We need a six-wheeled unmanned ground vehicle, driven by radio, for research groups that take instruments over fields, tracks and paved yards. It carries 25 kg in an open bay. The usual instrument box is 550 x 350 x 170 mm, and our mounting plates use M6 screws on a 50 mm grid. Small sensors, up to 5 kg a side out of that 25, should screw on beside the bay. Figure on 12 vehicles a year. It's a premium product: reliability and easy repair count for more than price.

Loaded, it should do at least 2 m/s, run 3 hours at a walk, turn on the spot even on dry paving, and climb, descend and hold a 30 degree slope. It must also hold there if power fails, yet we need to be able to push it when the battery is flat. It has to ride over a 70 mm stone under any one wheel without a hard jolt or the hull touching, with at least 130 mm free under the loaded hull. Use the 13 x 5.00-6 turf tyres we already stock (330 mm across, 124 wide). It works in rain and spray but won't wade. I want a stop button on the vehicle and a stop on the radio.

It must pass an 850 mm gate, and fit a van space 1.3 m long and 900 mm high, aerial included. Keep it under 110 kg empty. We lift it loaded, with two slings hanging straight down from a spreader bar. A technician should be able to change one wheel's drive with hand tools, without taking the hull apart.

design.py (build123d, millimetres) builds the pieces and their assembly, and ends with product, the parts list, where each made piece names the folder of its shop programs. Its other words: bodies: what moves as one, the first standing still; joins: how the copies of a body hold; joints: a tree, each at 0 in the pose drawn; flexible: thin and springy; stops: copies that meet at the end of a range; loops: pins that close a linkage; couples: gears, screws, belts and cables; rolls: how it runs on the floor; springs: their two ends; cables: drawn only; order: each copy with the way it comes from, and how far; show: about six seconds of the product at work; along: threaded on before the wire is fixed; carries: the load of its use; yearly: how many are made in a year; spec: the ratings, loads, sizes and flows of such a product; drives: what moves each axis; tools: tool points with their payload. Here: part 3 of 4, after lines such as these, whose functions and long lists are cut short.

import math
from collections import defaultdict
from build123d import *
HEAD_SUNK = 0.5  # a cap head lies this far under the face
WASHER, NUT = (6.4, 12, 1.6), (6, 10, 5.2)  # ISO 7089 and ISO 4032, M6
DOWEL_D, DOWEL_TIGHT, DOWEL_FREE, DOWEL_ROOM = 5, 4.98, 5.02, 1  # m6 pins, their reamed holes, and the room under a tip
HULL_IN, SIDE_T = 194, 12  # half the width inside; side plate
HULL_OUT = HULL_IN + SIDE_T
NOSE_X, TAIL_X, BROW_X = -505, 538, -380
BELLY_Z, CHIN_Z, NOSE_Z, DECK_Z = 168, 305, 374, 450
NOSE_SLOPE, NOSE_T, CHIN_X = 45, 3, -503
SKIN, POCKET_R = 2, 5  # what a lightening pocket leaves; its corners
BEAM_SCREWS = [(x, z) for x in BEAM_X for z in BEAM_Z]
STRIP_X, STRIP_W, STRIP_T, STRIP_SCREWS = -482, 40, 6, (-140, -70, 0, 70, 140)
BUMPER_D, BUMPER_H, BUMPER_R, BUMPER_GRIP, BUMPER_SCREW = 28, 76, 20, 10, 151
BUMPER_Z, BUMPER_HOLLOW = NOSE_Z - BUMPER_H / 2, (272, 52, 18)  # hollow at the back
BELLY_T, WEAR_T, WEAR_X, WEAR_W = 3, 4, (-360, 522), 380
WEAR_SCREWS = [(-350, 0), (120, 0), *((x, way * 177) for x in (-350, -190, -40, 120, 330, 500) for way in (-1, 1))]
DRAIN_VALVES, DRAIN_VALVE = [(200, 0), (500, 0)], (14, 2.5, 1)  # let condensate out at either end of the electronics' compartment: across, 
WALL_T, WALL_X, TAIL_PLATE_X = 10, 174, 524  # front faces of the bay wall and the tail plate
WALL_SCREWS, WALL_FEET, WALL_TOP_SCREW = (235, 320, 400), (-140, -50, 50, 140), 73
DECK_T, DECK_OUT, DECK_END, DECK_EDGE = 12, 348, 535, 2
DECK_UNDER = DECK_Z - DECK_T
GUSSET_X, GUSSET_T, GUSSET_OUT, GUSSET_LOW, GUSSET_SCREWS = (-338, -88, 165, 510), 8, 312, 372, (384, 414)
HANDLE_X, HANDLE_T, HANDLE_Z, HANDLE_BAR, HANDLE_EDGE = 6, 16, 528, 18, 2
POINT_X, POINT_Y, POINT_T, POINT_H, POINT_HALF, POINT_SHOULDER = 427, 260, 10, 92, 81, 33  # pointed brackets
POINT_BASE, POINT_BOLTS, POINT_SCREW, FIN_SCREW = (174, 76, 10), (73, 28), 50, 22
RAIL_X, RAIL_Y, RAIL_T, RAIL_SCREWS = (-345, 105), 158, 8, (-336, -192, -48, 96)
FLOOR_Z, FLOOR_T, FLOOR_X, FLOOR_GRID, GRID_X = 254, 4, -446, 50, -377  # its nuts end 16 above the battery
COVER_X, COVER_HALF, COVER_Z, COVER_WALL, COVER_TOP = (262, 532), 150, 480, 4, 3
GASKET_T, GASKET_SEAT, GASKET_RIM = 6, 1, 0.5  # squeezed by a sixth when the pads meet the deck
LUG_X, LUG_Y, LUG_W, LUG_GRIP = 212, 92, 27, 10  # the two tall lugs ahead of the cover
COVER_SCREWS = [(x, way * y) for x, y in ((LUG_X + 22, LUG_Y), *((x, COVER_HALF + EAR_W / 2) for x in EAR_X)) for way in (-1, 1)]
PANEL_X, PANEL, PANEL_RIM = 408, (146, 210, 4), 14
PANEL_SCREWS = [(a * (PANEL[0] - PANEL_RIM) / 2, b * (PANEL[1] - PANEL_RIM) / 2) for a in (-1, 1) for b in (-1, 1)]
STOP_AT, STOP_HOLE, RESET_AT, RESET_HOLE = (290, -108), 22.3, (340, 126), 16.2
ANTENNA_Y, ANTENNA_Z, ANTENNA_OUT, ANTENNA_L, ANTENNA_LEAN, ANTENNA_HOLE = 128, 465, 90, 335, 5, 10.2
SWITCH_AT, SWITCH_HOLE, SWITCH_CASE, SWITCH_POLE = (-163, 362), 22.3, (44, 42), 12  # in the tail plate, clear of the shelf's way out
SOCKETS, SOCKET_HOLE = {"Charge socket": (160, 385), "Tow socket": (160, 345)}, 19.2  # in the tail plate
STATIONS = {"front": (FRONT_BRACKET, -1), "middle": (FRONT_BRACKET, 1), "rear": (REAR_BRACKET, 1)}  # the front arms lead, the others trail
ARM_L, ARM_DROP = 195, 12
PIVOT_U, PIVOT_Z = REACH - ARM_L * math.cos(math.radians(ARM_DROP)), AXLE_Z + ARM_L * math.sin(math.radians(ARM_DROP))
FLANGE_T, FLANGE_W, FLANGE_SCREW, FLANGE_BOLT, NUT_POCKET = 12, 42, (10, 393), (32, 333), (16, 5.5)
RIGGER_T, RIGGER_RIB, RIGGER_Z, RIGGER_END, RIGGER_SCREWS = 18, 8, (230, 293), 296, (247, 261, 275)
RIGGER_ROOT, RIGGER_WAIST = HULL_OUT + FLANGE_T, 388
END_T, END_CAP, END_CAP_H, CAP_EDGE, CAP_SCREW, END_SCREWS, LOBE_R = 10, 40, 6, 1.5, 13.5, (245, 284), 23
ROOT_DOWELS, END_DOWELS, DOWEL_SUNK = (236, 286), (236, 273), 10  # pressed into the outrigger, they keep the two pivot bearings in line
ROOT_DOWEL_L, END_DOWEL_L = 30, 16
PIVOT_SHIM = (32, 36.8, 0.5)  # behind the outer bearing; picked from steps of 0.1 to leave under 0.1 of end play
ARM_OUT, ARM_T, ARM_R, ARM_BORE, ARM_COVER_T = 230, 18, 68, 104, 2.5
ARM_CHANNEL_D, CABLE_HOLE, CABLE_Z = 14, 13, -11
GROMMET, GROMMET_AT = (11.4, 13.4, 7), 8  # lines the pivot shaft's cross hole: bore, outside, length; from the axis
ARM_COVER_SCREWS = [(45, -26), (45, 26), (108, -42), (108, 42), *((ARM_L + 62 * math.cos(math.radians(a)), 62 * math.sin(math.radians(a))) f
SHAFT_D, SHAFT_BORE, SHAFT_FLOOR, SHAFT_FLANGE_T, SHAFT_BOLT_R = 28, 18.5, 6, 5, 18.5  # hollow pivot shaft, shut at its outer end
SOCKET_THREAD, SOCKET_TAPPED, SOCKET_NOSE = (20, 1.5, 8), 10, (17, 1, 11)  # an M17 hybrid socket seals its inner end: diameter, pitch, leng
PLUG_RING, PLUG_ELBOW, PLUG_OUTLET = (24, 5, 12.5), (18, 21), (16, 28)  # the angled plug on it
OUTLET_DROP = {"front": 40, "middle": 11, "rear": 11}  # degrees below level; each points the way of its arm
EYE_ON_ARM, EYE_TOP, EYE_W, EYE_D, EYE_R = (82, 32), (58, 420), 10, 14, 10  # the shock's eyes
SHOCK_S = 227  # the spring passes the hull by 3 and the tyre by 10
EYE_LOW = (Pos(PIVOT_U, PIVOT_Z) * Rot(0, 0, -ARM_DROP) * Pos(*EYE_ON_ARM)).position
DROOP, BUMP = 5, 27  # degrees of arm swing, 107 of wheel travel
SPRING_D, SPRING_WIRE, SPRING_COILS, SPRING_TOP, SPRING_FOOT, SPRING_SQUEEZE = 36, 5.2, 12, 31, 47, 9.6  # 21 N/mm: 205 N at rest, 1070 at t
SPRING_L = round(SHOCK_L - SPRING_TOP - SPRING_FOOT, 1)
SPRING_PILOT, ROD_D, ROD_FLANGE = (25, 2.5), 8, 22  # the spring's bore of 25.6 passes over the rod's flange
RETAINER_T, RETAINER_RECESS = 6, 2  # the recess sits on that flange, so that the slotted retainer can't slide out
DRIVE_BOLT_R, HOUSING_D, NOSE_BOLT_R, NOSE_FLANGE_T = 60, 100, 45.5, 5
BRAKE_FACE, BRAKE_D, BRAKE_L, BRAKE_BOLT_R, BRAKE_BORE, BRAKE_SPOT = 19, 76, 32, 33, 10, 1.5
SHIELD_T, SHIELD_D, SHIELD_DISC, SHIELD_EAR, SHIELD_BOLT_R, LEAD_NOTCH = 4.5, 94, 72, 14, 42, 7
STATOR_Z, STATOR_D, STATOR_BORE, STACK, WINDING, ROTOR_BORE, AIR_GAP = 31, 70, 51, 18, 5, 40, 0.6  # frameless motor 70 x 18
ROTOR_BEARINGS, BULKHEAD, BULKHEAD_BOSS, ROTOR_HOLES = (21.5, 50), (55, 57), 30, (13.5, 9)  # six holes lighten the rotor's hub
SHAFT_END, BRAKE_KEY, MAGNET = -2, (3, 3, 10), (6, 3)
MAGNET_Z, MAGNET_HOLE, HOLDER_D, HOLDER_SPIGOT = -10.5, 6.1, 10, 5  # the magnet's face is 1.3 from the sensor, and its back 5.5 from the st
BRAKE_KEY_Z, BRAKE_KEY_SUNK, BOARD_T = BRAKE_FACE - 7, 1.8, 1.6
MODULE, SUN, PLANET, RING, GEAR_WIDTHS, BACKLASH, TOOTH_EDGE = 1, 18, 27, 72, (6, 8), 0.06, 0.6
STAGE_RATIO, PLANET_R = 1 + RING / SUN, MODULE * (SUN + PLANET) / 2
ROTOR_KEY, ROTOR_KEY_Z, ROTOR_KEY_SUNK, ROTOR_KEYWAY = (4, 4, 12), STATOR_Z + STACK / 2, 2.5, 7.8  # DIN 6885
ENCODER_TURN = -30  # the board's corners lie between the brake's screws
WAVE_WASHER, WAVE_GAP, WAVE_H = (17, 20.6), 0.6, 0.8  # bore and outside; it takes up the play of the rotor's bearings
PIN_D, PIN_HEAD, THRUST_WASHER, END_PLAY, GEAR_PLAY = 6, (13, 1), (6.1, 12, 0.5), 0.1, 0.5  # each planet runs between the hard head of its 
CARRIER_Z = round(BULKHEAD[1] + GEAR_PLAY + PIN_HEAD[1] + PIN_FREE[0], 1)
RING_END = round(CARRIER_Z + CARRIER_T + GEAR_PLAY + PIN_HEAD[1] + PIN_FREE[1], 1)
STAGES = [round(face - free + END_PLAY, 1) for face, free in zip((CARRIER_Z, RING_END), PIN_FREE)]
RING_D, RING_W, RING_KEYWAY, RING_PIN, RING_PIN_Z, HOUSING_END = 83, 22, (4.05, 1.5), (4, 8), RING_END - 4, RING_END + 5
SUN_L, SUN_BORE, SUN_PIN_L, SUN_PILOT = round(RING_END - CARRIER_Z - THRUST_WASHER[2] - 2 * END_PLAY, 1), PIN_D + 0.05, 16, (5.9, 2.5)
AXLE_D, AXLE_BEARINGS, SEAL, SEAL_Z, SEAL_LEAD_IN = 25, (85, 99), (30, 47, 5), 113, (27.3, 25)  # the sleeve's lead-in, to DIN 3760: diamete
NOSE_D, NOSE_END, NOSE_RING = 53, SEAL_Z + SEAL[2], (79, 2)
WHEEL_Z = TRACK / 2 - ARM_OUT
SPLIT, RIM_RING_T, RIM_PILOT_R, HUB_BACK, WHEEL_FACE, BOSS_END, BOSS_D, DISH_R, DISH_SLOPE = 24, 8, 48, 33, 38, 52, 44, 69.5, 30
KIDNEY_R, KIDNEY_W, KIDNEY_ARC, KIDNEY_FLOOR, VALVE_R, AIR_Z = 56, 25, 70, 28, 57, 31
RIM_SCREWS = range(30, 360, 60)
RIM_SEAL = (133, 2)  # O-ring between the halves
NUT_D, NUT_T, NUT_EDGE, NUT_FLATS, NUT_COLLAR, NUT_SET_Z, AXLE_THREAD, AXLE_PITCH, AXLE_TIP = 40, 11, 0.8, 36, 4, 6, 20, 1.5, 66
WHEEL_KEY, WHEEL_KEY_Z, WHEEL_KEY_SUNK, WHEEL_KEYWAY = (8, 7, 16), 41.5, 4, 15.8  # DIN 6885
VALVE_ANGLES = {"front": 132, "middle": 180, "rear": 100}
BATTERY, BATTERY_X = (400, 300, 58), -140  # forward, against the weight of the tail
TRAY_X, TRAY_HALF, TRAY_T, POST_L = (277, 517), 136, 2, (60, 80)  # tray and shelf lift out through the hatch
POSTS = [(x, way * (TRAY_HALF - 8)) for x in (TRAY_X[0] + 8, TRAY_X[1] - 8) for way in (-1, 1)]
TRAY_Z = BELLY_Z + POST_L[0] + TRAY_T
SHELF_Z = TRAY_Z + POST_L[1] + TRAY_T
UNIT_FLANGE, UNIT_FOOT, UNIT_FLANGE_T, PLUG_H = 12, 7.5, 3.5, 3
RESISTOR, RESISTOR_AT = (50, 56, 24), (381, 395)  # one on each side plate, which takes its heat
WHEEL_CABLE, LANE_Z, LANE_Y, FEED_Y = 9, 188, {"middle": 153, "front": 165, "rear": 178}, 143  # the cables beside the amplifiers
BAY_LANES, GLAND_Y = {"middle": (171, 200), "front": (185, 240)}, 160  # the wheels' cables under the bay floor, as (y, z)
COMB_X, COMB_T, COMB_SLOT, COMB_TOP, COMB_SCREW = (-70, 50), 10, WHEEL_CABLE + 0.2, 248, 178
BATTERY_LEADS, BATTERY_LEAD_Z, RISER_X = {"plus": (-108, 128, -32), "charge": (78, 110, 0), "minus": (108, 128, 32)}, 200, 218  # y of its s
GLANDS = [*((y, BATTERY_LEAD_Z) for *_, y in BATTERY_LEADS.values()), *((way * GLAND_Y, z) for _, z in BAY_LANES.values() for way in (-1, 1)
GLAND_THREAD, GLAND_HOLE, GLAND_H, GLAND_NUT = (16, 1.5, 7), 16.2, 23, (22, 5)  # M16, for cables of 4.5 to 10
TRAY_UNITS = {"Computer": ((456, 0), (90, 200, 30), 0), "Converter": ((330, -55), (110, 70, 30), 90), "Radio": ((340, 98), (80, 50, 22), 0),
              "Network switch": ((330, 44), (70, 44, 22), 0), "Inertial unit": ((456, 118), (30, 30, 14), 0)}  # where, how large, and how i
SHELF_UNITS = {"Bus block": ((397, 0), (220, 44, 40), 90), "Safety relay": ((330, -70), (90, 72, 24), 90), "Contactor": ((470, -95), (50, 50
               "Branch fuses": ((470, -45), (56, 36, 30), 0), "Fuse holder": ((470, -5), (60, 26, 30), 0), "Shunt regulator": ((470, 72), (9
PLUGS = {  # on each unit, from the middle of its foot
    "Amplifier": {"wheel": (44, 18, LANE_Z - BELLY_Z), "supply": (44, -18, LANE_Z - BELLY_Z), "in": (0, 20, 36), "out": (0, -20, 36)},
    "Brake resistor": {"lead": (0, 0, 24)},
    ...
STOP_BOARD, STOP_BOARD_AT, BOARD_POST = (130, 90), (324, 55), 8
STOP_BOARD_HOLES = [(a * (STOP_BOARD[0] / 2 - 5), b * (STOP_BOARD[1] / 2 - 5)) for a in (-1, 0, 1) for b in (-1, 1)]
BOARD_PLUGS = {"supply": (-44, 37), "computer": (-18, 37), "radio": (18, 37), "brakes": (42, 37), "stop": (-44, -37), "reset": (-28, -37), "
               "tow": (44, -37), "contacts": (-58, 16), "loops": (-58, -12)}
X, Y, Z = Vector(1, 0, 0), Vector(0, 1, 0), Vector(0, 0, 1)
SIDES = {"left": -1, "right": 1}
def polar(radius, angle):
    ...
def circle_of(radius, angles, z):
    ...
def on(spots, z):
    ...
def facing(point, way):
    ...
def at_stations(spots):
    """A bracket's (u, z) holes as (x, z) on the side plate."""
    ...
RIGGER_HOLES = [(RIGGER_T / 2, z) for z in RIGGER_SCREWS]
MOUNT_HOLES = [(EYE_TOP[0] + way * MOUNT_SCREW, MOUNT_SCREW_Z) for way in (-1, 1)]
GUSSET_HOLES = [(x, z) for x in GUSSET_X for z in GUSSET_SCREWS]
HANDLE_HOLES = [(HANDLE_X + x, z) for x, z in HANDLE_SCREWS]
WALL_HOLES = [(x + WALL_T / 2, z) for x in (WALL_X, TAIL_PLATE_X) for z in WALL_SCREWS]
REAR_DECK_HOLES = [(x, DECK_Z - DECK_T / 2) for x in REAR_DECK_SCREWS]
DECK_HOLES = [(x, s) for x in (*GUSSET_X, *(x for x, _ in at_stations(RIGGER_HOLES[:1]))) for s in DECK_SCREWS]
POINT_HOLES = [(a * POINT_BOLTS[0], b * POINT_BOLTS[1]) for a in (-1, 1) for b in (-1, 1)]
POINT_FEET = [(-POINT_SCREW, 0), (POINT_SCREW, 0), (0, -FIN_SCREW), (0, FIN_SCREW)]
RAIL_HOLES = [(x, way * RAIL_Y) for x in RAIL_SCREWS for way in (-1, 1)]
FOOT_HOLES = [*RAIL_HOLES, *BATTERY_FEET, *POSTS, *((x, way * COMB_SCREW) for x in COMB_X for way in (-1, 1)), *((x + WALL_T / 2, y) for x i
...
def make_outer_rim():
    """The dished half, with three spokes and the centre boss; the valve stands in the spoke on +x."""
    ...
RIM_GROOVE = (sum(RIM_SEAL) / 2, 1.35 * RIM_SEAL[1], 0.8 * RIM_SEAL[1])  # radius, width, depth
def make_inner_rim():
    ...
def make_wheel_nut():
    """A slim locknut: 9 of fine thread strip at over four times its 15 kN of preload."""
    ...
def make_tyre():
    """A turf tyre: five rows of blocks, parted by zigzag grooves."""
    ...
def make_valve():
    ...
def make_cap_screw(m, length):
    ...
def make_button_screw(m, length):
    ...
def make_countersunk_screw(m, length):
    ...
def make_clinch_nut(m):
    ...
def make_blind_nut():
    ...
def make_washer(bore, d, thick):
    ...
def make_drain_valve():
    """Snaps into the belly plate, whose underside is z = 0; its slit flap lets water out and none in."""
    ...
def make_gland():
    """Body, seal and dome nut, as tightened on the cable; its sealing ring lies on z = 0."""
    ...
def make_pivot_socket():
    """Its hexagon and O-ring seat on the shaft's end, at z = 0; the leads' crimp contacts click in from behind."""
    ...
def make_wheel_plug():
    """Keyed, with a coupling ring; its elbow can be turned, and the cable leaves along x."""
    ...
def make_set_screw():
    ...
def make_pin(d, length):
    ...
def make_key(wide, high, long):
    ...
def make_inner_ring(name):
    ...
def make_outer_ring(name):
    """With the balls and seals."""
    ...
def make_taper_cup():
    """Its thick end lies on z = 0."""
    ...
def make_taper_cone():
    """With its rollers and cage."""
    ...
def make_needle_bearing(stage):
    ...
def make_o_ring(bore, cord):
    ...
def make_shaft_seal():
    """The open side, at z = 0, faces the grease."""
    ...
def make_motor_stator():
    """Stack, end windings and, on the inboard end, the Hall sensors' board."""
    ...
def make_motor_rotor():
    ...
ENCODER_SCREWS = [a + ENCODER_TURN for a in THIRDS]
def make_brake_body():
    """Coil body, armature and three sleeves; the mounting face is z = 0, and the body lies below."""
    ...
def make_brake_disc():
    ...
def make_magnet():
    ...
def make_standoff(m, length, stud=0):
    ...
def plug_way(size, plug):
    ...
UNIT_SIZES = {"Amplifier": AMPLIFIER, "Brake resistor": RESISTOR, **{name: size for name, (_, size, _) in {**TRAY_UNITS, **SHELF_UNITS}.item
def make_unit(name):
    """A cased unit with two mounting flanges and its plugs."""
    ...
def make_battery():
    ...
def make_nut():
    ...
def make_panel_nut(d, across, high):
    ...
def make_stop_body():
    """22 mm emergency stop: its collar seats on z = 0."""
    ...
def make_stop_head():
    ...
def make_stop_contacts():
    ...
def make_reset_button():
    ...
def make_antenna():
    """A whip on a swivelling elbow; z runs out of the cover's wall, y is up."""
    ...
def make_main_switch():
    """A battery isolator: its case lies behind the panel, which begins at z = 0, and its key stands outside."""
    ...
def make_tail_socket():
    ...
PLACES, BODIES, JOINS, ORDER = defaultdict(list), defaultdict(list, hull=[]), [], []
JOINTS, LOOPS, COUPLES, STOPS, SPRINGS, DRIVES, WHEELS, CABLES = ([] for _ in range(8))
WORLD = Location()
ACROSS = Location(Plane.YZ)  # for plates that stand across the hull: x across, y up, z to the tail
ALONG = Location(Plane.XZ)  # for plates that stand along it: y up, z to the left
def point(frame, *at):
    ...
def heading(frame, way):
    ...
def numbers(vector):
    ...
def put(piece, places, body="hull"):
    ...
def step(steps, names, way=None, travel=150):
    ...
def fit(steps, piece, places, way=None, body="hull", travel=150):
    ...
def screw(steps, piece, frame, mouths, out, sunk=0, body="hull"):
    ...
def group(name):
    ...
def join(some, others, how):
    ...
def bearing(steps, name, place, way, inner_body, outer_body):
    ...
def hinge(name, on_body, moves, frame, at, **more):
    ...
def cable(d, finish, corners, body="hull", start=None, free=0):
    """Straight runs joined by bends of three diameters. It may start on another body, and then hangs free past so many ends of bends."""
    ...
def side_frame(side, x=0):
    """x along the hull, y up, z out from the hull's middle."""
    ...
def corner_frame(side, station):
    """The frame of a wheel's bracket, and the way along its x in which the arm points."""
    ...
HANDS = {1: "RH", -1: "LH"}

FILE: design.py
ON_EDGE = Location(Plane((0, 0, 0), Z, -X))  # for plates that stand out from the hull's side
BATCH = [(side, station) for side in SIDES for station in STATIONS]
RESISTORS = {side: side_frame(side) * Plane((-way * RESISTOR_AT[0], RESISTOR_AT[1], HULL_IN), X, -Z).location for side, way in SIDES.items()}
STAGE_PIECES = [("First planet", "First needle bearing", "Planet pin 6x12"), ("Planet", "Needle bearing", "Planet pin 6x14")]


def build_outrigger(side, station):
    steps, (bracket, hand) = group(f"{side} {station} outrigger"), corner_frame(side, station)
    rigger = fit(steps, f"Outrigger {HANDS[hand]}", bracket * ON_EDGE)
    for long, s, way, heights in ((ROOT_DOWEL_L, RIGGER_ROOT, -Z, ROOT_DOWELS), (END_DOWEL_L, RIGGER_END, Z, END_DOWELS)):
        join(screw(steps, f"Dowel pin {DOWEL_D}x{long}", bracket, [(hand * RIGGER_T / 2, z, s) for z in heights], way, DOWEL_SUNK), rigger, "press")


def build_side(side):
    for station in STATIONS:
        build_outrigger(side, station)
    steps, frame, way = group(f"{side} side"), side_frame(side), -SIDES[side]
    out = heading(frame, Z)
    across = lambda spots, s=HULL_IN: [(way * x, z, s) for x, z in spots]
    plate = fit(steps, f"{side.title()} side plate", ALONG * Pos(0, 0, way * HULL_IN))
    for station in STATIONS:
        bracket, hand = corner_frame(side, station)
        fit(steps, "Flange plate", bracket * Pos(0, 0, HULL_OUT + FLANGE_T / 2) * Rot(0, 90 - 90 * hand, 0) * Pos(0, 0, -FLANGE_T / 2), out)
        step(steps, [f"@{side} {station} outrigger"], out)
        fit(steps, "Shock mount", bracket * Pos(hand * EYE_TOP[0], EYE_TOP[1], HULL_OUT), out)
    fit(steps, "Gusset", [frame * Pos(way * x + GUSSET_T / 2, 0, 0) * ON_EDGE for x in GUSSET_X], out)
    fit(steps, "Handle", frame * Pos(way * HANDLE_X, 0, HULL_OUT), out)
    screw(steps, "Cap screw M6x16", frame, across(at_stations([FLANGE_SCREW, *MOUNT_HOLES])), -Z, 6 + HEAD_SUNK)
    screw(steps, "Cap screw M6x30", frame, across(at_stations(RIGGER_HOLES)), -Z, 6 + HEAD_SUNK)
    screw(steps, "Button screw M6x25", frame, across(at_stations([FLANGE_BOLT]), RIGGER_ROOT), Z)
    screw(steps, "Nut M6", frame, across(at_stations([FLANGE_BOLT])), -Z, NUT_POCKET[1])
    screw(steps, "Cap screw M5x16", frame, across(GUSSET_HOLES + HANDLE_HOLES), -Z, 5 + HEAD_SUNK)
    fit(steps, "Brake resistor", RESISTORS[side], -out)
    screw(steps, "Button screw M4x10", frame, across(RESISTOR_HOLES, HULL_IN - UNIT_FLANGE_T), -Z)
    return plate


def build_stage(name, stage, drive, turn, bench):
    """A carrier, at its angle turn. Each planet gets its needle cup on the bench; a headed pin then keeps it on the carrier, over a thrust washer."""
    (gear, needle, pin), wide, out, carrier = STAGE_PIECES[stage], GEAR_WIDTHS[stage], heading(drive, Z), f"{name} {('carrier', 'wheel')[stage]}"
    frames, planets = [drive * Rot(0, 0, turn + angle) * Pos(PLANET_R, 0, STAGES[stage]) for angle in THIRDS], {}
    for k, frame in enumerate(frames, 3 * stage + 1):
        steps = group(body := f"{name} planet {k}")
        planets[body], = fit(steps, gear, frame * Rot(0, 0, -RING / PLANET * turn), body=body)
        join(fit(steps, needle, frame, out, body, 60), [planets[body]], "press")
        hinge(body, carrier, body, frame, (0, 0, wide / 2))
    steps = group(bench)
    plate = fit(steps, *(("Planet carrier", drive * Rot(0, 0, turn) * Pos(0, 0, CARRIER_Z)), ("Axle", drive * Rot(0, 0, turn)))[stage], body=carrier)
    fit(steps, "Thrust washer", [frame * Pos(0, 0, wide + END_PLAY) for frame in frames], -out, carrier, 60)
    for body in planets:
        step(steps, [f"@{body}"], -out, 60)
    join(fit(steps, pin, [frame * Pos(0, 0, -END_PLAY) for frame in frames], -out, carrier, 60), plate, "press")
    return steps, plate, planets


def build_gearing(name, drive, turn):
    """The two carriers, each built on the bench. turn is the wheel's angle on the drive."""
    out, arm, wheel, first = heading(drive, Z), f"{name} arm", f"{name} wheel", f"{name} carrier"
    steps, carrier, inner = build_stage(name, 0, drive, STAGE_RATIO * turn, first)
    sun = fit(steps, "Second sun", drive * Rot(0, 0, STAGE_RATIO * turn) * Pos(0, 0, CARRIER_Z), out, first)
    join(sun, carrier, "press")

    steps, axle, outer = build_stage(name, 1, drive, turn, f"{name} output")
    join(fit(steps, "Sun pin", drive * Pos(0, 0, RING_END - SUN_PIN_L / 2), -out, wheel), axle, "press")
    fit(steps, "Thrust washer", drive * Pos(0, 0, RING_END - THRUST_WASHER[2]), -out, wheel, 60)
    inboard = bearing(steps, "32905", drive * facing((0, 0, SPACER_Z), -Z), out, wheel, arm)
    fit(steps, "Bearing spacer", drive * Pos(0, 0, SPACER_Z), out, wheel)
    nose = fit(steps, "Bearing nose", drive, out, arm)
    outboard = bearing(steps, "32905", drive * Pos(0, 0, AXLE_BEARINGS[1]), out, wheel, arm)
    seal = fit(steps, "Shaft seal", drive * Pos(0, 0, SEAL_Z), out, arm)
    join(fit(steps, "Seal sleeve", drive * Pos(0, 0, SLEEVE_Z), out, wheel), axle, "glue")  # low-strength retaining compound, which also stops water under it
    key = fit(steps, "Wheel key", drive * Rot(0, 0, turn) * Location(Plane((AXLE_D / 2 - WHEEL_KEY_SUNK, 0, WHEEL_Z + WHEEL_KEY_Z), Z, X)), heading(drive * Rot(0, 0, turn), X), wheel, 60)
    fit(steps, "Nose O-ring", drive * Pos(0, 0, RING_END + 2.65), -out, arm)
    join([inboard[0], outboard[0], *key], axle, "press")  # the key is a P9 tap fit, drawn size for size
    join([inboard[1], outboard[1], *seal], nose, "press")
    return sun, inner, outer

def build_drive(name, drive, turn):
    """Motor, brake, encoder and gears in the finned housing, on the arm. Gears and wheel bearings share 25 g of grease, which is left out"""
    out, arm, wheel, first, motor = heading(drive, Z), f"{name} arm", f"{name} wheel", f"{name} carrier", f"{name} rotor"
    sun, inner, outer = build_gearing(name, drive, turn)
    steps, spun = group(motor), drive * Rot(0, 0, STAGE_RATIO ** 2 * turn)
    hub = fit(steps, "Rotor hub", spun, body=motor)
    rotor = fit(steps, "Motor rotor", spun * Pos(0, 0, STATOR_Z), out, motor)

    steps = group(f"{name} drive")
    housing = fit(steps, "Finned housing", drive, body=arm)
    deep = bearing(steps, "6901", drive * Pos(0, 0, ROTOR_BEARINGS[1]), -out, motor, arm)
    stator = fit(steps, "Motor stator", drive * Pos(0, 0, STATOR_Z), -out, arm)
    shaft = fit(steps, "Motor shaft", spun, out, motor)

    def lay_key(piece, middle, _, sunk):
        names = put(piece, spun * Location(Plane(Vector(middle) - X * sunk, Z, X)), motor)
        steps.append({"put": names, "path": [numbers(heading(spun, X) * 5), numbers(-out * 60)]})
        return names

    rotor_key = lay_key("Rotor key", *MOTOR_KEYSEATS[1])
    step(steps, [f"@{motor}"], -out)
    near = bearing(steps, "6801", drive * Pos(0, 0, ROTOR_BEARINGS[0]), -out, motor, arm)
    fit(steps, "Rotor wave washer", drive * Pos(0, 0, ROTOR_BEARINGS[0] - WAVE_H), -out, arm)
    fit(steps, "End shield", drive, -out, arm)
    screw(steps, "Cap screw M4x10", drive, circle_of(SHIELD_BOLT_R, THIRDS, BRAKE_FACE), -Z, body=arm)
    brake_key = lay_key("Brake key", *MOTOR_KEYSEATS[0])
    step(steps, put("Brake body", drive * Pos(0, 0, BRAKE_FACE), arm) + put("Brake disc", spun * Pos(0, 0, BRAKE_FACE), motor), -out)
    screw(steps, "Cap screw M4x35", drive, circle_of(BRAKE_BOLT_R, THIRDS, BRAKE_FACE - BRAKE_L), -Z, BRAKE_SPOT, arm)
    holder = fit(steps, "Magnet holder", spun, -out, motor)
    magnet = fit(steps, "Encoder magnet", spun * Pos(0, 0, MAGNET_Z), -out, motor)
    fit(steps, "Encoder board", drive * Pos(0, 0, BRAKE_FACE - BRAKE_L - BOARD_T) * Rot(0, 0, ENCODER_TURN), -out, arm)
    screw(steps, "Button screw M4x8", drive, circle_of(BRAKE_BOLT_R, ENCODER_SCREWS, BRAKE_FACE - BRAKE_L - BOARD_T), -Z, body=arm)
    pin = fit(steps, "Ring pin", drive * facing((RING_D / 2 - RING_KEYWAY[1] + 0.2, 0, RING_PIN_Z), X), heading(drive, X), arm, 60)
    ring = fit(steps, "Ring gear", drive * Pos(0, 0, BULKHEAD[1]), out, arm)
    fit(steps, "Thrust washer", drive * Pos(0, 0, FIRST_SUN[1]), out, motor)
    step(steps, [f"@{first}"], out)
    step(steps, [f"@{name} output"], out)
    screw(steps, "Cap screw M4x12", drive, circle_of(NOSE_BOLT_R, NOSE_BOLTS, HOUSING_END + NOSE_FLANGE_T), Z, body=arm)
    join([deep[1], *ring, *pin], housing, "press")
    join([deep[0], near[0], *hub, *rotor_key, *brake_key], shaft, "press")  # the keys are P9 tap fits, drawn size for size
    join(stator + rotor + holder + magnet, housing + hub + shaft + holder, "glue")

    hinge(wheel, arm, wheel, drive, (0, 0, SPACER_Z))
    hinge(first, arm, first, drive, (0, 0, STAGES[1] + GEAR_WIDTHS[1] / 2))
    hinge(motor, arm, motor, drive, (0, 0, STATOR_Z))
    for planets, carrier, sun_gear, driver in ((inner, first, shaft, motor), (outer, wheel, sun, first)):
        COUPLES.extend({"follows": body, "drive": carrier, "ratio": -RING / PLANET, "between": [planet, *ring], "planet": True} for body, planet in planets.items())
        COUPLES.append({"follows": driver, "drive": carrier, "ratio": STAGE_RATIO, "between": [*sun_gear, next(iter(planets.values()))], "planet": True})
    DRIVES.append({"joint": wheel, "by": stator + rotor, "rated": 28, "peak": 78, "speed": 840, "brake": True})
    return steps


def build_wheel(name, frame):
    out, body = heading(frame, Z), f"{name} wheel"
    steps = group(body)
    inner = fit(steps, "Inner rim", frame, body=body)
    fit(steps, "Rim O-ring", frame * Pos(0, 0, SPLIT - RIM_GROOVE[2] / 2), out, body)
    tyre = fit(steps, "Tyre", frame, out, body, 200)
    outer = fit(steps, "Outer rim", frame, out, body)
    screw(steps, "Cap screw M6x12", frame, circle_of(KIDNEY_R, RIM_SCREWS, KIDNEY_FLOOR), Z, body=body)
    screw(steps, "Valve", frame, [(VALVE_R, 0, WHEEL_FACE)], Z, body=body)
    join(inner + outer, tyre, "press")
    WHEELS.append([body, tyre[0]])


def build_corner(side, station):
    """Arm, drive, shock and wheel; gives the steps that hang them on the hull."""
    name, (bracket, hand) = f"{side} {station}", corner_frame(side, station)
    arm, damper, rod, wheel, out = f"{name} arm", f"{name} damper", f"{name} rod", f"{name} wheel", heading(bracket, Z)
    angle = 90 - hand * (90 + ARM_DROP)
    pivot = bracket * Pos(hand * PIVOT_U, PIVOT_Z, ARM_OUT) * Rot(0, 0, angle)
    drive, turn = pivot * Pos(ARM_L, 0, 0), VALVE_ANGLES[station] - angle
    steps = build_drive(name, drive, turn)
    fit(steps, f"Swing arm {HANDS[hand]}", pivot, -out, arm)
    screw(steps, "Cap screw M6x20", drive, circle_of(DRIVE_BOLT_R, DRIVE_BOLTS, -ARM_T), -Z, 8, arm)
    shaft = fit(steps, "Pivot shaft", pivot, out, arm)
    screw(steps, "Cap screw M5x16", pivot, circle_of(SHAFT_BOLT_R, SHAFT_BOLTS, SHAFT_FLANGE_T), Z, body=arm)
    steps.append({"put": (grommet := put("Lead grommet", pivot * facing((GROMMET_AT, 0, CABLE_Z), X), arm)), "path": [numbers(heading(pivot, X) * 12), numbers(-out * 40)]})
    join(grommet, shaft, "press")
    fit(steps, "Arm cover", pivot * Pos(0, 0, -ARM_T - ARM_COVER_T), -out, arm)
    screw(steps, "Countersunk screw M3x8", pivot, on(ARM_COVER_SCREWS, -ARM_T - ARM_COVER_T), -Z, body=arm)
    for (z, _), way in zip(PIVOT_JOURNALS, (-out, out)):
        join(bearing(steps, "6805", pivot * Pos(0, 0, z), way, arm, "hull")[:1], shaft, "press")
    inlet = pivot * Plane((0, 0, PIVOT_END), X, -Z).location
    fit(steps, "Pivot socket", inlet, -out, arm, 60)

    top, low = Vector(hand * EYE_TOP[0], EYE_TOP[1], SHOCK_S), Vector(hand * EYE_LOW.X, EYE_LOW.Y, SHOCK_S)
    shock = bracket * Location(Plane(top, Z.cross(low - top), low - top))
    down, drop, steps = heading(shock, Z), SPRING_PILOT[1] + 0.4, group(f"{name} shock")
    halves = step(steps, put("Damper body", shock, damper) + put("Damper rod", shock, rod))
    spring = fit(steps, "Coil spring", shock * Pos(0, 0, SPRING_TOP), down, damper, 200)
    steps.append({"put": put("Spring retainer", shock * Pos(0, 0, SPRING_TOP + SPRING_L), rod), "aside": {halves[1]: numbers(down * (drop + RETAINER_RECESS + 0.5))},
                  "path": [numbers(down * drop), numbers(heading(shock, X) * -60)]})  # with the rod drawn out and the collar backed off
    hub = drive * Rot(0, 0, turn) * Pos(0, 0, WHEEL_Z)
    build_wheel(name, hub)

    steps = group(f"{name} end plate")
    fit(steps, f"End plate {HANDS[hand]}", bracket * Pos(0, 0, RIGGER_END))
    fit(steps, "Pivot shim", pivot * Pos(0, 0, PIVOT_JOURNALS[1][1]), -out)
    screw(steps, "Cap screw M3x6", bracket, [(hand * PIVOT_U, PIVOT_Z + CAP_SCREW, RIGGER_END + END_T + END_CAP_H)], Z)

    steps, elbow = [], inlet * Rot(0, 0, hand * (OUTLET_DROP[station] - ARM_DROP))
    step(steps, [f"@{name} drive"], out, 250)
    step(steps, [f"@{name} end plate"], out)
    opening = Z * 300 if station in BAY_LANES else Vector(PANEL_X, 0, COVER_Z) - inlet.position  # the bay, or the hatch
    steps.append({"put": put("Wheel plug", elbow, arm), "path": [numbers(-out * (SOCKET_NOSE[2] - PLUG_RING[1] + 0.5)), numbers(opening)]})
    screw(steps, "Cap screw M6x16", bracket, [(hand * RIGGER_T / 2, z, RIGGER_END + END_T) for z in END_SCREWS], Z, 6 + HEAD_SUNK)
    step(steps, [f"@{name} shock"], out, 200)
    for eye, body in ((top, "hull"), (low, arm)):
        screw(steps, "Eye bush", bracket, [eye], Z, EYE_W / 2, body)
        screw(steps, "Button screw M8x20", bracket, [eye + Z * BUSH_END], Z, EYE_W / 2, body)
    step(steps, [f"@{wheel}"], out, 200)
    nut = hub * Pos(0, 0, BOSS_END) * Rot(0, 0, 60)
    fit(steps, "Wheel nut", nut, out, wheel, 60)
    screw(steps, "Set screw", nut, [(NUT_D / 2, 0, NUT_SET_Z)], X, body=wheel)

    hinge(arm, "hull", arm, pivot * Rot(90 - 90 * hand, 0, 0), (0, 0, 0), range=[-DROOP, BUMP], holds_by="load")  # it rests where spring and wheel load balance
    hinge(damper, "hull", damper, bracket, tuple(top))
    JOINTS.append({"name": rod, "type": "slide", "on": damper, "moves": rod, "at": numbers(point(shock, 0, 0, PISTON[1])), "axis": numbers(-down), "range": [-round(SHOCK_OUT, 2), round(SHOCK_IN, 2)]})
    LOOPS.append({"between": [rod, arm], "at": numbers(point(bracket, low)), "axis": numbers(out)})
    STOPS.extend({"joint": arm, "at": end, "between": halves} for end in (-DROOP, BUMP))
    SPRINGS.append({"copy": spring[0], "from": [damper, numbers(point(shock, 0, 0, SPRING_TOP))], "to": [rod, numbers(point(shock, 0, 0, SPRING_TOP + SPRING_L))]})
    lay_arm_leads(arm, drive)
    lay_wheel_cable(side, station, elbow)
    return steps


def lay_arm_leads(arm, drive):
    """From motor, brake and encoder along the arm's channel, and through the pivot shaft's cross hole to its socket."""
    upper, lower, back = CABLE_Z + 2, CABLE_Z - 1, PIVOT_END + SOCKET_THREAD[2]
    motor = lambda y, z: [(-31, y, STATOR_Z - WINDING), (-42.5, y, 17.5), (-42.5, y, z)]
    leads = [*((2.5, "orange", y, upper, motor(y, upper)) for y in (-3.3, -0.6, 2.1)), (3.2, "blue", 0, lower, [*motor(5.1, lower), (-66, 0, lower)]),
             (3, "red", 3.3, lower, [(*polar(BRAKE_D / 2 + 1.6, 150), 4), (*polar(BRAKE_D / 2 + 4, 150), lower), (-80, 3.3, lower)]),
             (2.5, "grey", -3.1, lower, [(-16, 4, -16.2), (-56, -3.1, -16.2), (-80, -3.1, lower)])]
    for d, colour, y, z, start in leads:
        x = CABLE_Z - z - ARM_L
        cable(d, f"{colour} plastic", [point(drive, p) for p in (*start, (x, y, z), (x, y, back))], arm)


def lay_wheel_cable(side, station, elbow):
    """From the plug on the pivot to the amplifier. A free length takes the arm's swing; beyond it the cable slides in the combs, and its bends give.

    Its crimp contacts are clicked into that plug after it has passed the gland.
    """
    way, end, lane = SIDES[side], plug("Amplifier", "wheel", AMPLIFIER_PLACES[side, station]), LANE_Y[station]
    a, b = (point(elbow, PLUG_OUTLET[1] + run, 0, PLUG_ELBOW[1]) for run in (0, 12))
    route, free = [(330, lane, LANE_Z)], 3
    if station in BAY_LANES:
        y, z = BAY_LANES[station]
        loop = [(a.X - 56, abs(a.Y), b.Z), (a.X - 56, y, z)] if station == "front" else [(COMB_X[0] - 14, y, z)]
        route = [*loop, (112, y, z), (138, GLAND_Y, z), (205, GLAND_Y, z), (245 + z - LANE_Z, lane, LANE_Z)]
    cable(WHEEL_CABLE, "orange plastic", [a, b, *((x, way * y, z) for x, y, z in (*route, (end.X, lane, LANE_Z))), end], start=f"{side} {station} arm", free=free)


def plug(unit, name, place=None):
    at = PLUGS[unit][name]
    return point(place or UNITS[unit], Vector(at) + plug_way(UNIT_SIZES[unit], at) * PLUG_H)


UNITS = {name: Pos(*at, z) * Rot(0, 0, turn) for z, units in ((TRAY_Z, TRAY_UNITS), (SHELF_Z, SHELF_UNITS)) for name, (at, _, turn) in units.items()}
AMPLIFIER_PLACES = {corner: Pos(*at, BELLY_Z) * Rot(0, 0, turn) for corner, (at, _, turn) in AMPLIFIERS.items()}
BOARD = Pos(*STOP_BOARD_AT, SHELF_Z + BOARD_POST) * Rot(0, 0, 90)
STOP_BUTTON, RESET_BUTTON = Pos(*STOP_AT, COVER_Z), Pos(*RESET_AT, COVER_Z)
ANTENNA = Location(Plane((COVER_X[0], ANTENNA_Y, ANTENNA_Z), -Y, -X)) * Rot(0, 0, ANTENNA_LEAN)
TAIL_OUT = TAIL_PLATE_X + WALL_T
MAIN_SWITCH, TAIL_SOCKETS = Pos(TAIL_OUT - SKIN, *SWITCH_AT) * ACROSS, {name: Pos(TAIL_OUT, *at) * ACROSS for name, at in SOCKETS.items()}


def build_panels():
    """Tray, shelf, floor, both cross walls, cover and the pointed brackets, each fitted out on the bench.

    All fuses stand on the shelf, right under the hatch. Shelf and tray lift out through it, and bare the amplifiers and their plugs; the battery comes out with the floor lifted.
    """
    for plate, z, units in (("Tray", TRAY_Z, TRAY_UNITS), ("Shelf", SHELF_Z, SHELF_UNITS)):
        steps = group(plate.lower())
        sheet, feet = fit(steps, plate, Pos(0, 0, z - TRAY_T)), [spot for unit in units.values() for spot in unit_feet(*unit)]
        join(screw(steps, "Clinch nut M4", WORLD, on(feet, z - TRAY_T), -Z), sheet, "press")
        step(steps, [copy for name in units for copy in put(name, UNITS[name])], Z)
        screw(steps, "Cap screw M4x8", WORLD, on(feet, z + UNIT_FLANGE_T), Z)
    join(screw(steps, "Clinch nut M3", BOARD, on(STOP_BOARD_HOLES, -BOARD_POST - TRAY_T), -Z), sheet, "press")
    screw(steps, "Board standoff", BOARD, on(STOP_BOARD_HOLES, -BOARD_POST), Z)
    fit(steps, "Stop board", BOARD, Z)
    screw(steps, "Cap screw M3x6", BOARD, on(STOP_BOARD_HOLES, BOARD_T), Z)

    steps = group("floor")
    floor = fit(steps, "Bay floor", Pos(0, 0, FLOOR_Z))
    join(screw(steps, "Clinch nut M6", WORLD, on(PAYLOAD_GRID, FLOOR_Z), -Z), floor, "press")

    steps, wall = group("wall"), Pos(WALL_X, 0, 0) * ACROSS
    fit(steps, "Bay wall", wall)
    screw(steps, "Cable gland", wall, on(GLANDS, 0), -Z)
    screw(steps, "Cable gland nut", wall, on(GLANDS, SKIN), Z)

    steps = group("tail")
    fit(steps, "Tail plate", Location(Plane((TAIL_OUT, 0, 0), -Y, -X)))
    fit(steps, "Main switch", MAIN_SWITCH, -X)
    fit(steps, "Main switch nut", MAIN_SWITCH * Pos(0, 0, SKIN), X)
    for name, place in TAIL_SOCKETS.items():
        fit(steps, name, place, X)
        fit(steps, f"{name} nut", place * Pos(0, 0, -SKIN - 4), -X)

    steps, panel = group("cover"), Pos(PANEL_X, 0, COVER_Z)
    fit(steps, "Cover", Pos(0, 0, DECK_Z))
    fit(steps, "Raised panel", panel, Z)
    screw(steps, "Countersunk screw M3x8", panel, on(PANEL_SCREWS, PANEL[2]), Z)
    step(steps, put("Stop button body", STOP_BUTTON) + put("Stop button head", STOP_BUTTON, "stop button"), Z)
    fit(steps, "Stop button nut", STOP_BUTTON * Pos(0, 0, -COVER_TOP - 6), -Z)
    fit(steps, "Stop button contacts", STOP_BUTTON, -Z)
    fit(steps, "Reset button", RESET_BUTTON, Z)
    fit(steps, "Reset button nut", RESET_BUTTON * Pos(0, 0, -COVER_TOP - 3), -Z)
    fit(steps, "Antenna", ANTENNA, -X)
    steps.append({"put": put("Antenna nut", ANTENNA * Pos(0, 0, -COVER_WALL - 3)), "path": [[12, 0, 0], [0, 0, -80]]})
    JOINTS.append({"name": "stop button", "type": "slide", "on": "hull", "moves": "stop button", "at": [*STOP_AT, COVER_Z + 10], "axis": [0, 0, -1], "range": [0, 5]})

    for side, way in SIDES.items():
        steps, base = group(f"{side} pointed bracket"), Pos(POINT_X, way * POINT_Y, DECK_Z)
        top = base * Pos(0, 0, POINT_BASE[2])
        fit(steps, "Bracket base", base)
        fit(steps, "Bracket frame", top * ALONG * Pos(0, 0, -POINT_T / 2), Z)
        fit(steps, "Bracket fin", [top * Rot(0, 0, a) * ACROSS * Pos(0, 0, -POINT_T / 2) for a in (0, 180)], Z)
        screw(steps, "Countersunk screw M5x20", base, on(POINT_FEET, 0), -Z)


def build_vehicle():
    """Every seam of the electronics' compartment, and each screw through its walls, is set in polyurethane sealant; the hull sheds rain and spray, but isn't meant to wade."""
    sides = [plate for side in SIDES for plate in build_side(side)]
    corners = [build_corner(*corner) for corner in BATCH]
    build_panels()
    steps, under, walls = ORDER, BELLY_Z - BELLY_T, ["Bay wall-1", "Tail plate-1"]
    belly = fit(steps, "Belly plate", Pos(0, 0, under))
    join(screw(steps, "Clinch nut M4", WORLD, on(AMPLIFIER_HOLES, under), -Z) + screw(steps, "Clinch nut M4", WORLD, on(WEAR_SCREWS, BELLY_Z), Z), belly, "press")
    join(fit(steps, "Drain valve", [Pos(p) for p in on(DRAIN_VALVES, under)], -Z), belly, "snap")
    fit(steps, "Floor rail", [Pos(0, way * RAIL_Y + RAIL_T / 2, 0) * ALONG for way in (-1, 1)], Z)
    fit(steps, "Cable comb", [Pos(x, 0, 0) * Rot(0, 0, a) * ACROSS * Pos(0, 0, -COMB_T / 2) for x in COMB_X for a in (0, 180)], Z)
    fit(steps, "Battery", Pos(BATTERY_X, 0, BELLY_Z), Z)
    fit(steps, "Tray standoff", [Pos(p) for p in on(POSTS, BELLY_Z)], Z)
    step(steps, ["@wall"], Z, 300)
    step(steps, ["@tail"], Z, 300)
    screw(steps, "Button screw M4x12", WORLD, on(FOOT_HOLES, under), -Z)
    fit(steps, "Wear sheet", Pos(0, 0, under - WEAR_T), -Z)
    screw(steps, "Countersunk screw M4x10", WORLD, on(WEAR_SCREWS, under - WEAR_T), -Z)
    deck = fit(steps, "Rear deck", Pos(0, 0, DECK_UNDER), Z)
    screw(steps, "Cap screw M4x16", WORLD, [(WALL_X, way * WALL_TOP_SCREW, DECK_Z - DECK_T / 2) for way in (-1, 1)], -X, 4 + HEAD_SUNK)
    screw(steps, "Countersunk screw M5x20", WORLD, on(TAIL_HOLES, DECK_Z), Z)
    for side, way in SIDES.items():
        step(steps, [f"@{side} side"], Y * way)
    screw(steps, "Button screw M5x12", WORLD, on(BELLY_HOLES, under), -Z)
    fit(steps, "Cross member", Pos(NOSE_X, 0, 0) * ACROSS, -X)
    for way in SIDES.values():
        for piece, m, spots in (("Cap screw M6x16", 6, BEAM_SCREWS), ("Cap screw M5x16", 5, WALL_HOLES), ("Cap screw M4x16", 4, REAR_DECK_HOLES)):
            screw(steps, piece, WORLD, [(x, way * HULL_OUT, z) for x, z in spots], Y * way, m + HEAD_SUNK)
    JOINS.extend([a, b, "glue"] for some, others in ((belly + deck, sides + walls), (sides, walls)) for a in some for b in others)
    nose = Pos(CHIN_X, 0, CHIN_Z) * Rot(0, NOSE_SLOPE, 0) * Rot(180, 0, 0)
    fit(steps, "Nose plate", nose, heading(nose, Z))
    screw(steps, "Button screw M5x12", nose, on(NOSE_HOLES, NOSE_T), Z)
    strip, bumper = Pos(STRIP_X, 0, NOSE_Z) * Rot(0, 0, 90), Location(Plane((NOSE_X, 0, BUMPER_Z), -Y, -X))
    fit(steps, "Nose strip", strip, Z)
    screw(steps, "Countersunk screw M4x12", strip, [(y, 0, STRIP_T) for y in STRIP_SCREWS], Z)
    fit(steps, "Bumper", bumper, -X)
    for piece, z in (("Washer", BUMPER_GRIP), ("Cap screw M6x20", BUMPER_GRIP + WASHER[2])):
        screw(steps, piece, bumper, [(way * BUMPER_SCREW, 0, z) for way in (-1, 1)], Z)
    for side, way in SIDES.items():
        fit(steps, f"{side.title()} deck", Pos(0, 0, DECK_UNDER), Y * way, travel=200)
        screw(steps, "Countersunk screw M5x20", WORLD, [(x, way * s, DECK_Z) for x, s in DECK_HOLES], Z)
        step(steps, [f"@{side} pointed bracket"], Z)
        screw(steps, "Cap screw M6x20", Pos(POINT_X, way * POINT_Y, DECK_Z), on(POINT_HOLES, POINT_BASE[2]), Z)
    for corner in corners:
        steps += corner
    fit(steps, "Amplifier", list(AMPLIFIER_PLACES.values()), Z, travel=300)
    screw(steps, "Cap screw M4x8", WORLD, on(AMPLIFIER_HOLES, BELLY_Z + UNIT_FLANGE_T), Z)
    step(steps, ["@tray"], Z, 250)  # the wheels' cables and the battery's leads are laid and plugged before it and the floor go in
    screw(steps, "Shelf standoff", WORLD, on(POSTS, TRAY_Z), Z)
    step(steps, ["@shelf"], Z, 200)
    screw(steps, "Button screw M4x10", WORLD, on(POSTS, SHELF_Z), Z)
    step(steps, ["@floor"], Z, 300)
    screw(steps, "Button screw M4x12", WORLD, on(RAIL_HOLES, FLOOR_Z + FLOOR_T), Z)
    join(fit(steps, "Gasket", Pos(0, 0, DECK_Z - GASKET_SEAT), Z), deck, "glue")
    step(steps, ["@cover"], Z)
    screw(steps, "Cap screw M5x16", WORLD, on(COVER_SCREWS, DECK_Z + LUG_GRIP), Z)


# Rails and what hangs on them:
#   48 V, 80 A (10 mm2 wires): battery, fuse, main switch, contactor, bus block; the computer keeps the six drives' draw under that, and six at rated torque and full speed take 64 A.
#   48 V, six 25 A fuses in the bus block: one 2 x 2.5 mm2 feed to each amplifier (12 A at rated torque, 34 A in the phases at peak).
#   48 V, 40 A (10 mm2 wires): bus block to the shunt regulator, which no switch parts from the amplifiers. From 56 V it feeds a 3 ohm resistor on each side plate: 2.1 kW for a stop
#   48 V, three 5 A branch fuses: from the contactor's battery side to the converter, whose minus goes to the bus block, and both leads of the stop board's 100 ohm precharge resistor.
#   48 V, 10 A: charge socket to the pack's own protected charge port. No pole is tied to the hull.
#   24 V, 6 A: converter to the stop board, which feeds the safety relay and the computer (1 A; it feeds network switch, radio, inertial unit and the amplifiers' logic).
#   24 V behind the safety relay, 4.2 A: contactor coil (0.4 A) and, along the amplifiers' chain, their safe-torque-off inputs and the six brakes (0.62 A each).
#   24 V, 4 A at the tow socket: a bridging plug frees the six brakes from the vehicle's own rail, and a battery from outside when that is flat; either cuts the contactor's coil and the amplifiers' torque. A hand switch on the plug's lead must be held.
#   Stop loops, two: each through one contact of the red button, of the radio and of the watchdog's relay, to the safety relay. It picks up only as the reset button is let go,
#     and only if the contactor's mirror contact shows it open.
#   Each wheel, in the arm: three orange phase leads of 1.5 mm2; a screened blue lead for Hall sensors and thermistor; red for the brake; grey for the encoder (5 V). From the pivot's socket one
#     screened hybrid cable of 9 mm holds them all, as far as its amplifier, which the computer commands over CAN.
#   The 48 V leads between battery, switch, contactor, fuses, bus block, shunt regulator and converter are single wires, with ferrules that pass the glands; each other cable holds all its cores, the return too.
def lay_hull_cables():
    def lay(d, colour, *corners):
        cable(d, f"{colour} plastic", corners)

    def at(spot, z):
        return spot.X, spot.Y, z

    def hop(d, colour, a, b, z, *by):
        lay(d, colour, a, at(a, z), *on(by, z), at(b, z), b)

    def climb(d, colour, a, b, low, edge, high):
        """From one storey to another, round their front edges."""
        lay(d, colour, a, at(a, low), (*edge, low), (*edge, high), at(b, high), b)

    board = {name: point(BOARD, *spot, BOARD_T) for name, spot in BOARD_PLUGS.items()}
    sockets = {name: point(place, 0, 0, -20) for name, place in TAIL_SOCKETS.items()}
    upper, lower = (point(MAIN_SWITCH, 0, way * SWITCH_POLE, -SWITCH_CASE[1] - PLUG_H) for way in (1, -1))
    pack = {name: [*on([(BATTERY_X + BATTERY[0] / 2 + PLUG_H, y), (x, y), (x, gland), (RISER_X, gland)], BATTERY_LEAD_Z)] for name, (y, x, gland) in BATTERY_LEADS.items()}
    for colour, name, b, z in (("red", "plus", plug("Fuse holder", "in"), 412), ("black", "minus", plug("Bus block", "minus"), 412)):
        lay(7, colour, *pack[name], (*pack[name][-1][:2], z), at(b, z), b)
    inlet = sockets["Charge socket"]
    lay(5, "black", *pack["charge"], (RISER_X, 0, 250), (RISER_X + 20, 0, 300), (RISER_X + 20, inlet.Y, inlet.Z), inlet)
    a, b = plug("Fuse holder", "out"), plug("Contactor", "in")
    lay(7, "red", a, at(a, 400), (450, upper.Y, 424), (450, upper.Y, upper.Z), upper)
    lay(7, "red", lower, (b.X, lower.Y, b.Z), b)
    lay(7, "red", plug("Contactor", "out"), plug("Bus block", "plus"))
    for colour, pole in (("red", "plus"), ("black", "minus")):
        lay(7, colour, plug("Bus block", f"shunt {pole}"), plug("Shunt regulator", pole))
    for (side, station), place in AMPLIFIER_PLACES.items():
        a, b, y = plug("Bus block", f"{side} {station}"), plug("Amplifier", "supply", place), SIDES[side] * FEED_Y
        lay(8, "black", a, (a.X, y, a.Z), (b.X, y, b.Z), b)
    ends = []
    for side, way in SIDES.items():
        a, b = plug("Shunt regulator", side), plug("Brake resistor", "lead", RESISTORS[side])
        lay(8, "white", a, at(a, b.Z), (b.X, b.Y - way * 70, b.Z), b)
        chain = sorted((plug("Amplifier", end, AMPLIFIER_PLACES[side, station]) for station in STATIONS for end in ("in", "out")), key=lambda p: p.X)
        for a, b in zip(chain[1:-1:2], chain[2::2]):
            hop(5, "blue", a, b, 223)
        ends.append((chain[0], chain[-1]))
    (left, a), (right, b) = ends
    hop(5, "blue", a, b, 223)
    climb(5, "blue", left, plug("Computer", "can"), 223, (262, -80), 296)
    climb(5, "blue", right, board["brakes"], 223, (250, 97), 350)
    hop(4, "red", plug("Contactor", "tap"), plug("Branch fuses", "tap"), 378)
    hop(3, "red", plug("Contactor", "bus"), plug("Branch fuses", "bus"), 376)
    climb(4, "red", plug("Converter", "in"), plug("Branch fuses", "converter"), 280, (268, -45), 380)
    climb(4, "black", plug("Converter", "minus"), plug("Bus block", "converter"), 280, (268, -60), 372)
    climb(5, "red", plug("Converter", "supply"), board["supply"], 280, (255, 5), 350)
    climb(4, "yellow", plug("Radio", "stop"), board["radio"], 280, (262, 73), 350)
    climb(4, "grey", plug("Computer", "board"), board["computer"], 292, (262, 40), 350)
    hop(4, "red", plug("Contactor", "coil"), board["contactor"], 388)
    hop(3, "red", plug("Branch fuses", "precharge"), board["precharge"], 372, (385, 5))
    hop(6, "yellow", plug("Safety relay", "loops"), board["loops"], 362)
    hop(5, "red", plug("Safety relay", "contacts"), board["contacts"], 371)
    hop(3, "grey", plug("Computer", "inertial"), plug("Inertial unit", "computer"), 276)
    hop(4, "green", plug("Computer", "network"), plug("Network switch", "computer"), 278)
    hop(4, "green", plug("Radio", "network"), plug("Network switch", "radio"), 272)
    hop(4, "yellow", point(STOP_BUTTON, 0, 0, -47), board["stop"], 400)
    hop(3, "yellow", point(RESET_BUTTON, 0, 0, -26), board["reset"], 400)
    a, b = sockets["Tow socket"], board["tow"]
    lay(6, "red", a, (470, a.Y, a.Z), (440, 140, 368), at(b, 368), b)
    a, b = point(ANTENNA, 0, 0, -12), plug("Radio", "antenna")
    lay(3, "black", a, a + X * 26, (300, 146, 420), (300, 146, 280), at(b, 280), b)


build_vehicle()
lay_hull_cables()


def copies(piece, shape):
    return [place * shape for place in PLACES[piece]]


if __name__ == "__main__":
    assembly = Compound(children=[
        *copies("Left side plate", make_left_side_plate()),  # Left side plate
        *copies("Bearing 6805 inner ring", make_inner_ring("6805")),  # Bearing 6805 inner ring
        *copies("Bearing 6805 outer ring", make_outer_ring("6805")),  # Bearing 6805 outer ring
        *copies("Flange plate", make_flange_plate()),  # Flange plate
        *copies("Outrigger LH", make_outrigger_lh()),  # Outrigger LH
        *copies("Shock mount", make_shock_mount()),  # Shock mount
        *copies("Outrigger RH", make_outrigger_rh()),  # Outrigger RH
        *copies("Dowel pin 5x30", make_pin(DOWEL_D, ROOT_DOWEL_L)),  # Dowel pin 5x30
        *copies("Dowel pin 5x16", make_pin(DOWEL_D, END_DOWEL_L)),  # Dowel pin 5x16
        *copies("Gusset", make_gusset()),  # Gusset
        *copies("Handle", make_handle()),  # Handle
        *copies("Right side plate", make_right_side_plate()),  # Right side plate
        *copies("Planet carrier", make_planet_carrier()),  # Planet carrier
        *copies("Second sun", make_second_sun()),  # Second sun
        *copies("Planet pin 6x12", make_planet_pin(0)),  # Planet pin 6x12
        *copies("Thrust washer", make_washer(*THRUST_WASHER)),  # Thrust washer
        *copies("Axle", make_axle()),  # Axle
        *copies("Planet pin 6x14", make_planet_pin(1)),  # Planet pin 6x14

        *copies("Sun pin", make_pin(PIN_D, SUN_PIN_L)),  # Sun pin
        *copies("Bearing 32905 inner ring", make_taper_cone()),  # Bearing 32905 inner ring
        *copies("Bearing 32905 outer ring", make_taper_cup()),  # Bearing 32905 outer ring
        *copies("Bearing spacer", make_bearing_spacer()),  # Bearing spacer
        *copies("Bearing nose", make_bearing_nose()),  # Bearing nose
        *copies("Seal sleeve", make_seal_sleeve()),  # Seal sleeve
        *copies("Shaft seal", make_shaft_seal()),  # Shaft seal
        *copies("Wheel key", make_key(*WHEEL_KEY)),  # Wheel key
        *copies("Nose O-ring", make_o_ring(*NOSE_RING)),  # Nose O-ring
        *copies("Finned housing", make_finned_housing()),  # Finned housing
        *copies("Bearing 6901 inner ring", make_inner_ring("6901")),  # Bearing 6901 inner ring
        *copies("Bearing 6901 outer ring", make_outer_ring("6901")),  # Bearing 6901 outer ring
        *copies("Motor stator", make_motor_stator()),  # Motor stator
        *copies("Motor shaft", make_motor_shaft()),  # Motor shaft
        *copies("Rotor key", make_key(*ROTOR_KEY)),  # Rotor key
        *copies("Rotor hub", make_rotor_hub()),  # Rotor hub
        *copies("Motor rotor", make_motor_rotor()),  # Motor rotor
        *copies("Bearing 6801 inner ring", make_inner_ring("6801")),  # Bearing 6801 inner ring
        *copies("Bearing 6801 outer ring", make_outer_ring("6801")),  # Bearing 6801 outer ring
        *copies("Rotor wave washer", make_washer(*WAVE_WASHER, WAVE_H)),  # Rotor wave washer
        *copies("End shield", make_end_shield()),  # End shield
        *copies("Brake key", make_key(*BRAKE_KEY)),  # Brake key
        *copies("Brake body", make_brake_body()),  # Brake body
        *copies("Brake disc", make_brake_disc()),  # Brake disc
        *copies("Magnet holder", make_magnet_holder()),  # Magnet holder
        *copies("Encoder magnet", make_magnet()),  # Encoder magnet
        *copies("Encoder board", make_encoder_board()),  # Encoder board
        *copies("Ring gear", make_ring_gear()),  # Ring gear
        *copies("Ring pin", make_pin(*RING_PIN)),  # Ring pin
        *copies("First planet", make_planet(0)),  # First planet
        *copies("Planet", make_planet(1)),  # Planet
        *copies("First needle bearing", make_needle_bearing(0)),  # First needle bearing
        *copies("Needle bearing", make_needle_bearing(1)),  # Needle bearing
        *copies("Swing arm LH", make_swing_arm_lh()),  # Swing arm LH
        *copies("Pivot shaft", make_pivot_shaft()),  # Pivot shaft
        *copies("Lead grommet", make_washer(*GROMMET)),  # Lead grommet
        *copies("Arm cover", make_arm_cover()),  # Arm cover
        *copies("Damper body", make_damper_body()),  # Damper body
        *copies("Damper rod", make_damper_rod()),  # Damper rod
        *copies("Coil spring", make_coil_spring()),  # Coil spring
        *copies("Spring retainer", make_spring_retainer()),  # Spring retainer
        *copies("Inner rim", make_inner_rim()),  # Inner rim
        *copies("Rim O-ring", make_o_ring(*RIM_SEAL)),  # Rim O-ring
        *copies("Tyre", make_tyre()),  # Tyre
        *copies("Outer rim", make_outer_rim()),  # Outer rim
        *copies("Valve", make_valve()),  # Valve
        *copies("End plate LH", make_end_plate_lh()),  # End plate LH
        *copies("Pivot shim", make_washer(*PIVOT_SHIM)),  # Pivot shim
        *copies("Pivot socket", make_pivot_socket()),  # Pivot socket
        *copies("Wheel plug", make_wheel_plug()),  # Wheel plug
        *copies("Eye bush", make_eye_bush()),  # Eye bush
        *copies("Wheel nut", make_wheel_nut()),  # Wheel nut
        *copies("Set screw", make_set_screw()),  # Set screw
        *copies("Swing arm RH", make_swing_arm_rh()),  # Swing arm RH
        *copies("End plate RH", make_end_plate_rh()),  # End plate RH
        *copies("Tray", make_tray()),  # Tray
        *copies("Clinch nut M4", make_clinch_nut(4)),  # Clinch nut M4
        *copies("Bus block", make_unit("Bus block")),  # Bus block
        *copies("Fuse holder", make_unit("Fuse holder")),  # Fuse holder
        *copies("Contactor", make_unit("Contactor")),  # Contactor
        *copies("Converter", make_unit("Converter")),  # Converter
        *copies("Shunt regulator", make_unit("Shunt regulator")),  # Shunt regulator
        *copies("Brake resistor", make_unit("Brake resistor")),  # Brake resistor
        *copies("Safety relay", make_unit("Safety relay")),  # Safety relay
        *copies("Branch fuses", make_unit("Branch fuses")),  # Branch fuses
        *copies("Shelf", make_shelf()),  # Shelf
        *copies("Computer", make_unit("Computer")),  # Computer
        *copies("Radio", make_unit("Radio")),  # Radio
        *copies("Network switch", make_unit("Network switch")),  # Network switch
        *copies("Inertial unit", make_unit("Inertial unit")),  # Inertial unit
        *copies("Clinch nut M3", make_clinch_nut(3)),  # Clinch nut M3
        *copies("Board standoff", make_standoff(3, BOARD_POST, 6)),  # Board standoff
        *copies("Stop board", make_stop_board()),  # Stop board
        *copies("Bay floor", make_bay_floor()),  # Bay floor
        *copies("Clinch nut M6", make_blind_nut()),  # Clinch nut M6
        *copies("Tail plate", make_tail_plate()),  # Tail plate
        *copies("Main switch", make_main_switch()),  # Main switch
        *copies("Main switch nut", make_panel_nut(22, 28, 5)),  # Main switch nut
        *copies("Charge socket", make_tail_socket()),  # Charge socket
        *copies("Charge socket nut", make_panel_nut(19, 23, 4)),  # Charge socket nut
        *copies("Tow socket", make_tail_socket()),  # Tow socket
        *copies("Tow socket nut", make_panel_nut(19, 23, 4)),  # Tow socket nut
        *copies("Cover", make_cover()),  # Cover
        *copies("Raised panel", make_raised_panel()),  # Raised panel
        *copies("Stop button body", make_stop_body()),  # Stop button body
        *copies("Stop button head", make_stop_head()),  # Stop button head
        *copies("Stop button nut", make_panel_nut(22, 26, 6)),  # Stop button nut
        *copies("Stop button contacts", make_stop_contacts()),  # Stop button contacts
        *copies("Reset button", make_reset_button()),  # Reset button
        *copies("Reset button nut", make_panel_nut(16, 19, 3)),  # Reset button nut
        *copies("Antenna", make_antenna()),  # Antenna
        *copies("Antenna nut", make_panel_nut(10, 14, 3)),  # Antenna nut
        *copies("Bracket base", make_bracket_base()),  # Bracket base
        *copies("Bracket frame", make_bracket_frame()),  # Bracket frame
        *copies("Bracket fin", make_bracket_fin()),  # Bracket fin
        *copies("Belly plate", make_belly_plate()),  # Belly plate
        *copies("Drain valve", make_drain_valve()),  # Drain valve
        *copies("Floor rail", make_floor_rail()),  # Floor rail
        *copies("Cable comb", make_cable_comb()),  # Cable comb
        *copies("Battery", make_battery()),  # Battery
        *copies("Amplifier", make_unit("Amplifier")),  # Amplifier
        *copies("Tray standoff", make_standoff(4, POST_L[0])),  # Tray standoff
        *copies("Shelf standoff", make_standoff(4, POST_L[1], 8)),  # Shelf standoff
        *copies("Bay wall", make_bay_wall()),  # Bay wall
        *copies("Cable gland", make_gland()),  # Cable gland
        *copies("Cable gland nut", make_panel_nut(GLAND_THREAD[0], *GLAND_NUT)),  # Cable gland nut
        *copies("Wear sheet", make_wear_sheet()),  # Wear sheet
        *copies("Cross member", make_cross_member()),  # Cross member
        *copies("Rear deck", make_rear_deck()),  # Rear deck
        *copies("Nose plate", make_nose_plate()),  # Nose plate
        *copies("Nose strip", make_nose_strip()),  # Nose strip
        *copies("Bumper", make_bumper()),  # Bumper
        *copies("Washer", make_washer(*WASHER)),  # Washer
        *copies("Nut M6", make_nut()),  # Nut M6
        *copies("Left deck", make_left_deck()),  # Left deck
        *copies("Right deck", make_right_deck()),  # Right deck
        *copies("Gasket", make_gasket()),  # Gasket
        *copies("Button screw M4x8", make_button_screw(4, 8)),  # Button screw M4x8
        *copies("Button screw M4x10", make_button_screw(4, 10)),  # Button screw M4x10
        *copies("Button screw M4x12", make_button_screw(4, 12)),  # Button screw M4x12
        *copies("Button screw M5x12", make_button_screw(5, 12)),  # Button screw M5x12
        *copies("Button screw M6x25", make_button_screw(6, 25)),  # Button screw M6x25
        *copies("Button screw M8x20", make_button_screw(8, 20)),  # Button screw M8x20
        *copies("Cap screw M3x6", make_cap_screw(3, 6)),  # Cap screw M3x6
        *copies("Cap screw M4x8", make_cap_screw(4, 8)),  # Cap screw M4x8
        *copies("Cap screw M4x10", make_cap_screw(4, 10)),  # Cap screw M4x10
        *copies("Cap screw M4x12", make_cap_screw(4, 12)),  # Cap screw M4x12
        *copies("Cap screw M4x16", make_cap_screw(4, 16)),  # Cap screw M4x16
        *copies("Cap screw M4x35", make_cap_screw(4, 35)),  # Cap screw M4x35
        *copies("Cap screw M5x16", make_cap_screw(5, 16)),  # Cap screw M5x16
        *copies("Cap screw M6x12", make_cap_screw(6, 12)),  # Cap screw M6x12
        *copies("Cap screw M6x16", make_cap_screw(6, 16)),  # Cap screw M6x16
        *copies("Cap screw M6x20", make_cap_screw(6, 20)),  # Cap screw M6x20
        *copies("Cap screw M6x30", make_cap_screw(6, 30)),  # Cap screw M6x30
        *copies("Countersunk screw M3x8", make_countersunk_screw(3, 8)),  # Countersunk screw M3x8
        *copies("Countersunk screw M4x10", make_countersunk_screw(4, 10)),  # Countersunk screw M4x10
        *copies("Countersunk screw M4x12", make_countersunk_screw(4, 12)),  # Countersunk screw M4x12
        *copies("Countersunk screw M5x20", make_countersunk_screw(5, 20)),  # Countersunk screw M5x20
    ])

# ================================================================ product
ANODISED, BLACK_ANODISED, ALLOY, SHEET = "#4d4440 anodised aluminium", "#2c2827 anodised aluminium", "aluminium 6061-T6", "aluminium 5052-H32"
GEAR_STEEL, SHAFT_STEEL = "case-hardening steel 16MnCr5", "alloy steel 42CrMo4"


def made(material, finish, *names, **more):
    return {name: {"folder": name.lower().replace(" ", "_"), "material": material, "finish": finish, **more} for name in names}


def bought(name, material, finish, grams, *threads):
    return {"bought": name, "material": material, "finish": finish, "grams": grams, **({"threads": list(threads)} if threads else {})}


def thread(male, d, pitch, low, high, x=0, y=0):
    return {"male": male, "d": d, "pitch": pitch, "from": [x, y, low], "to": [x, y, high]}
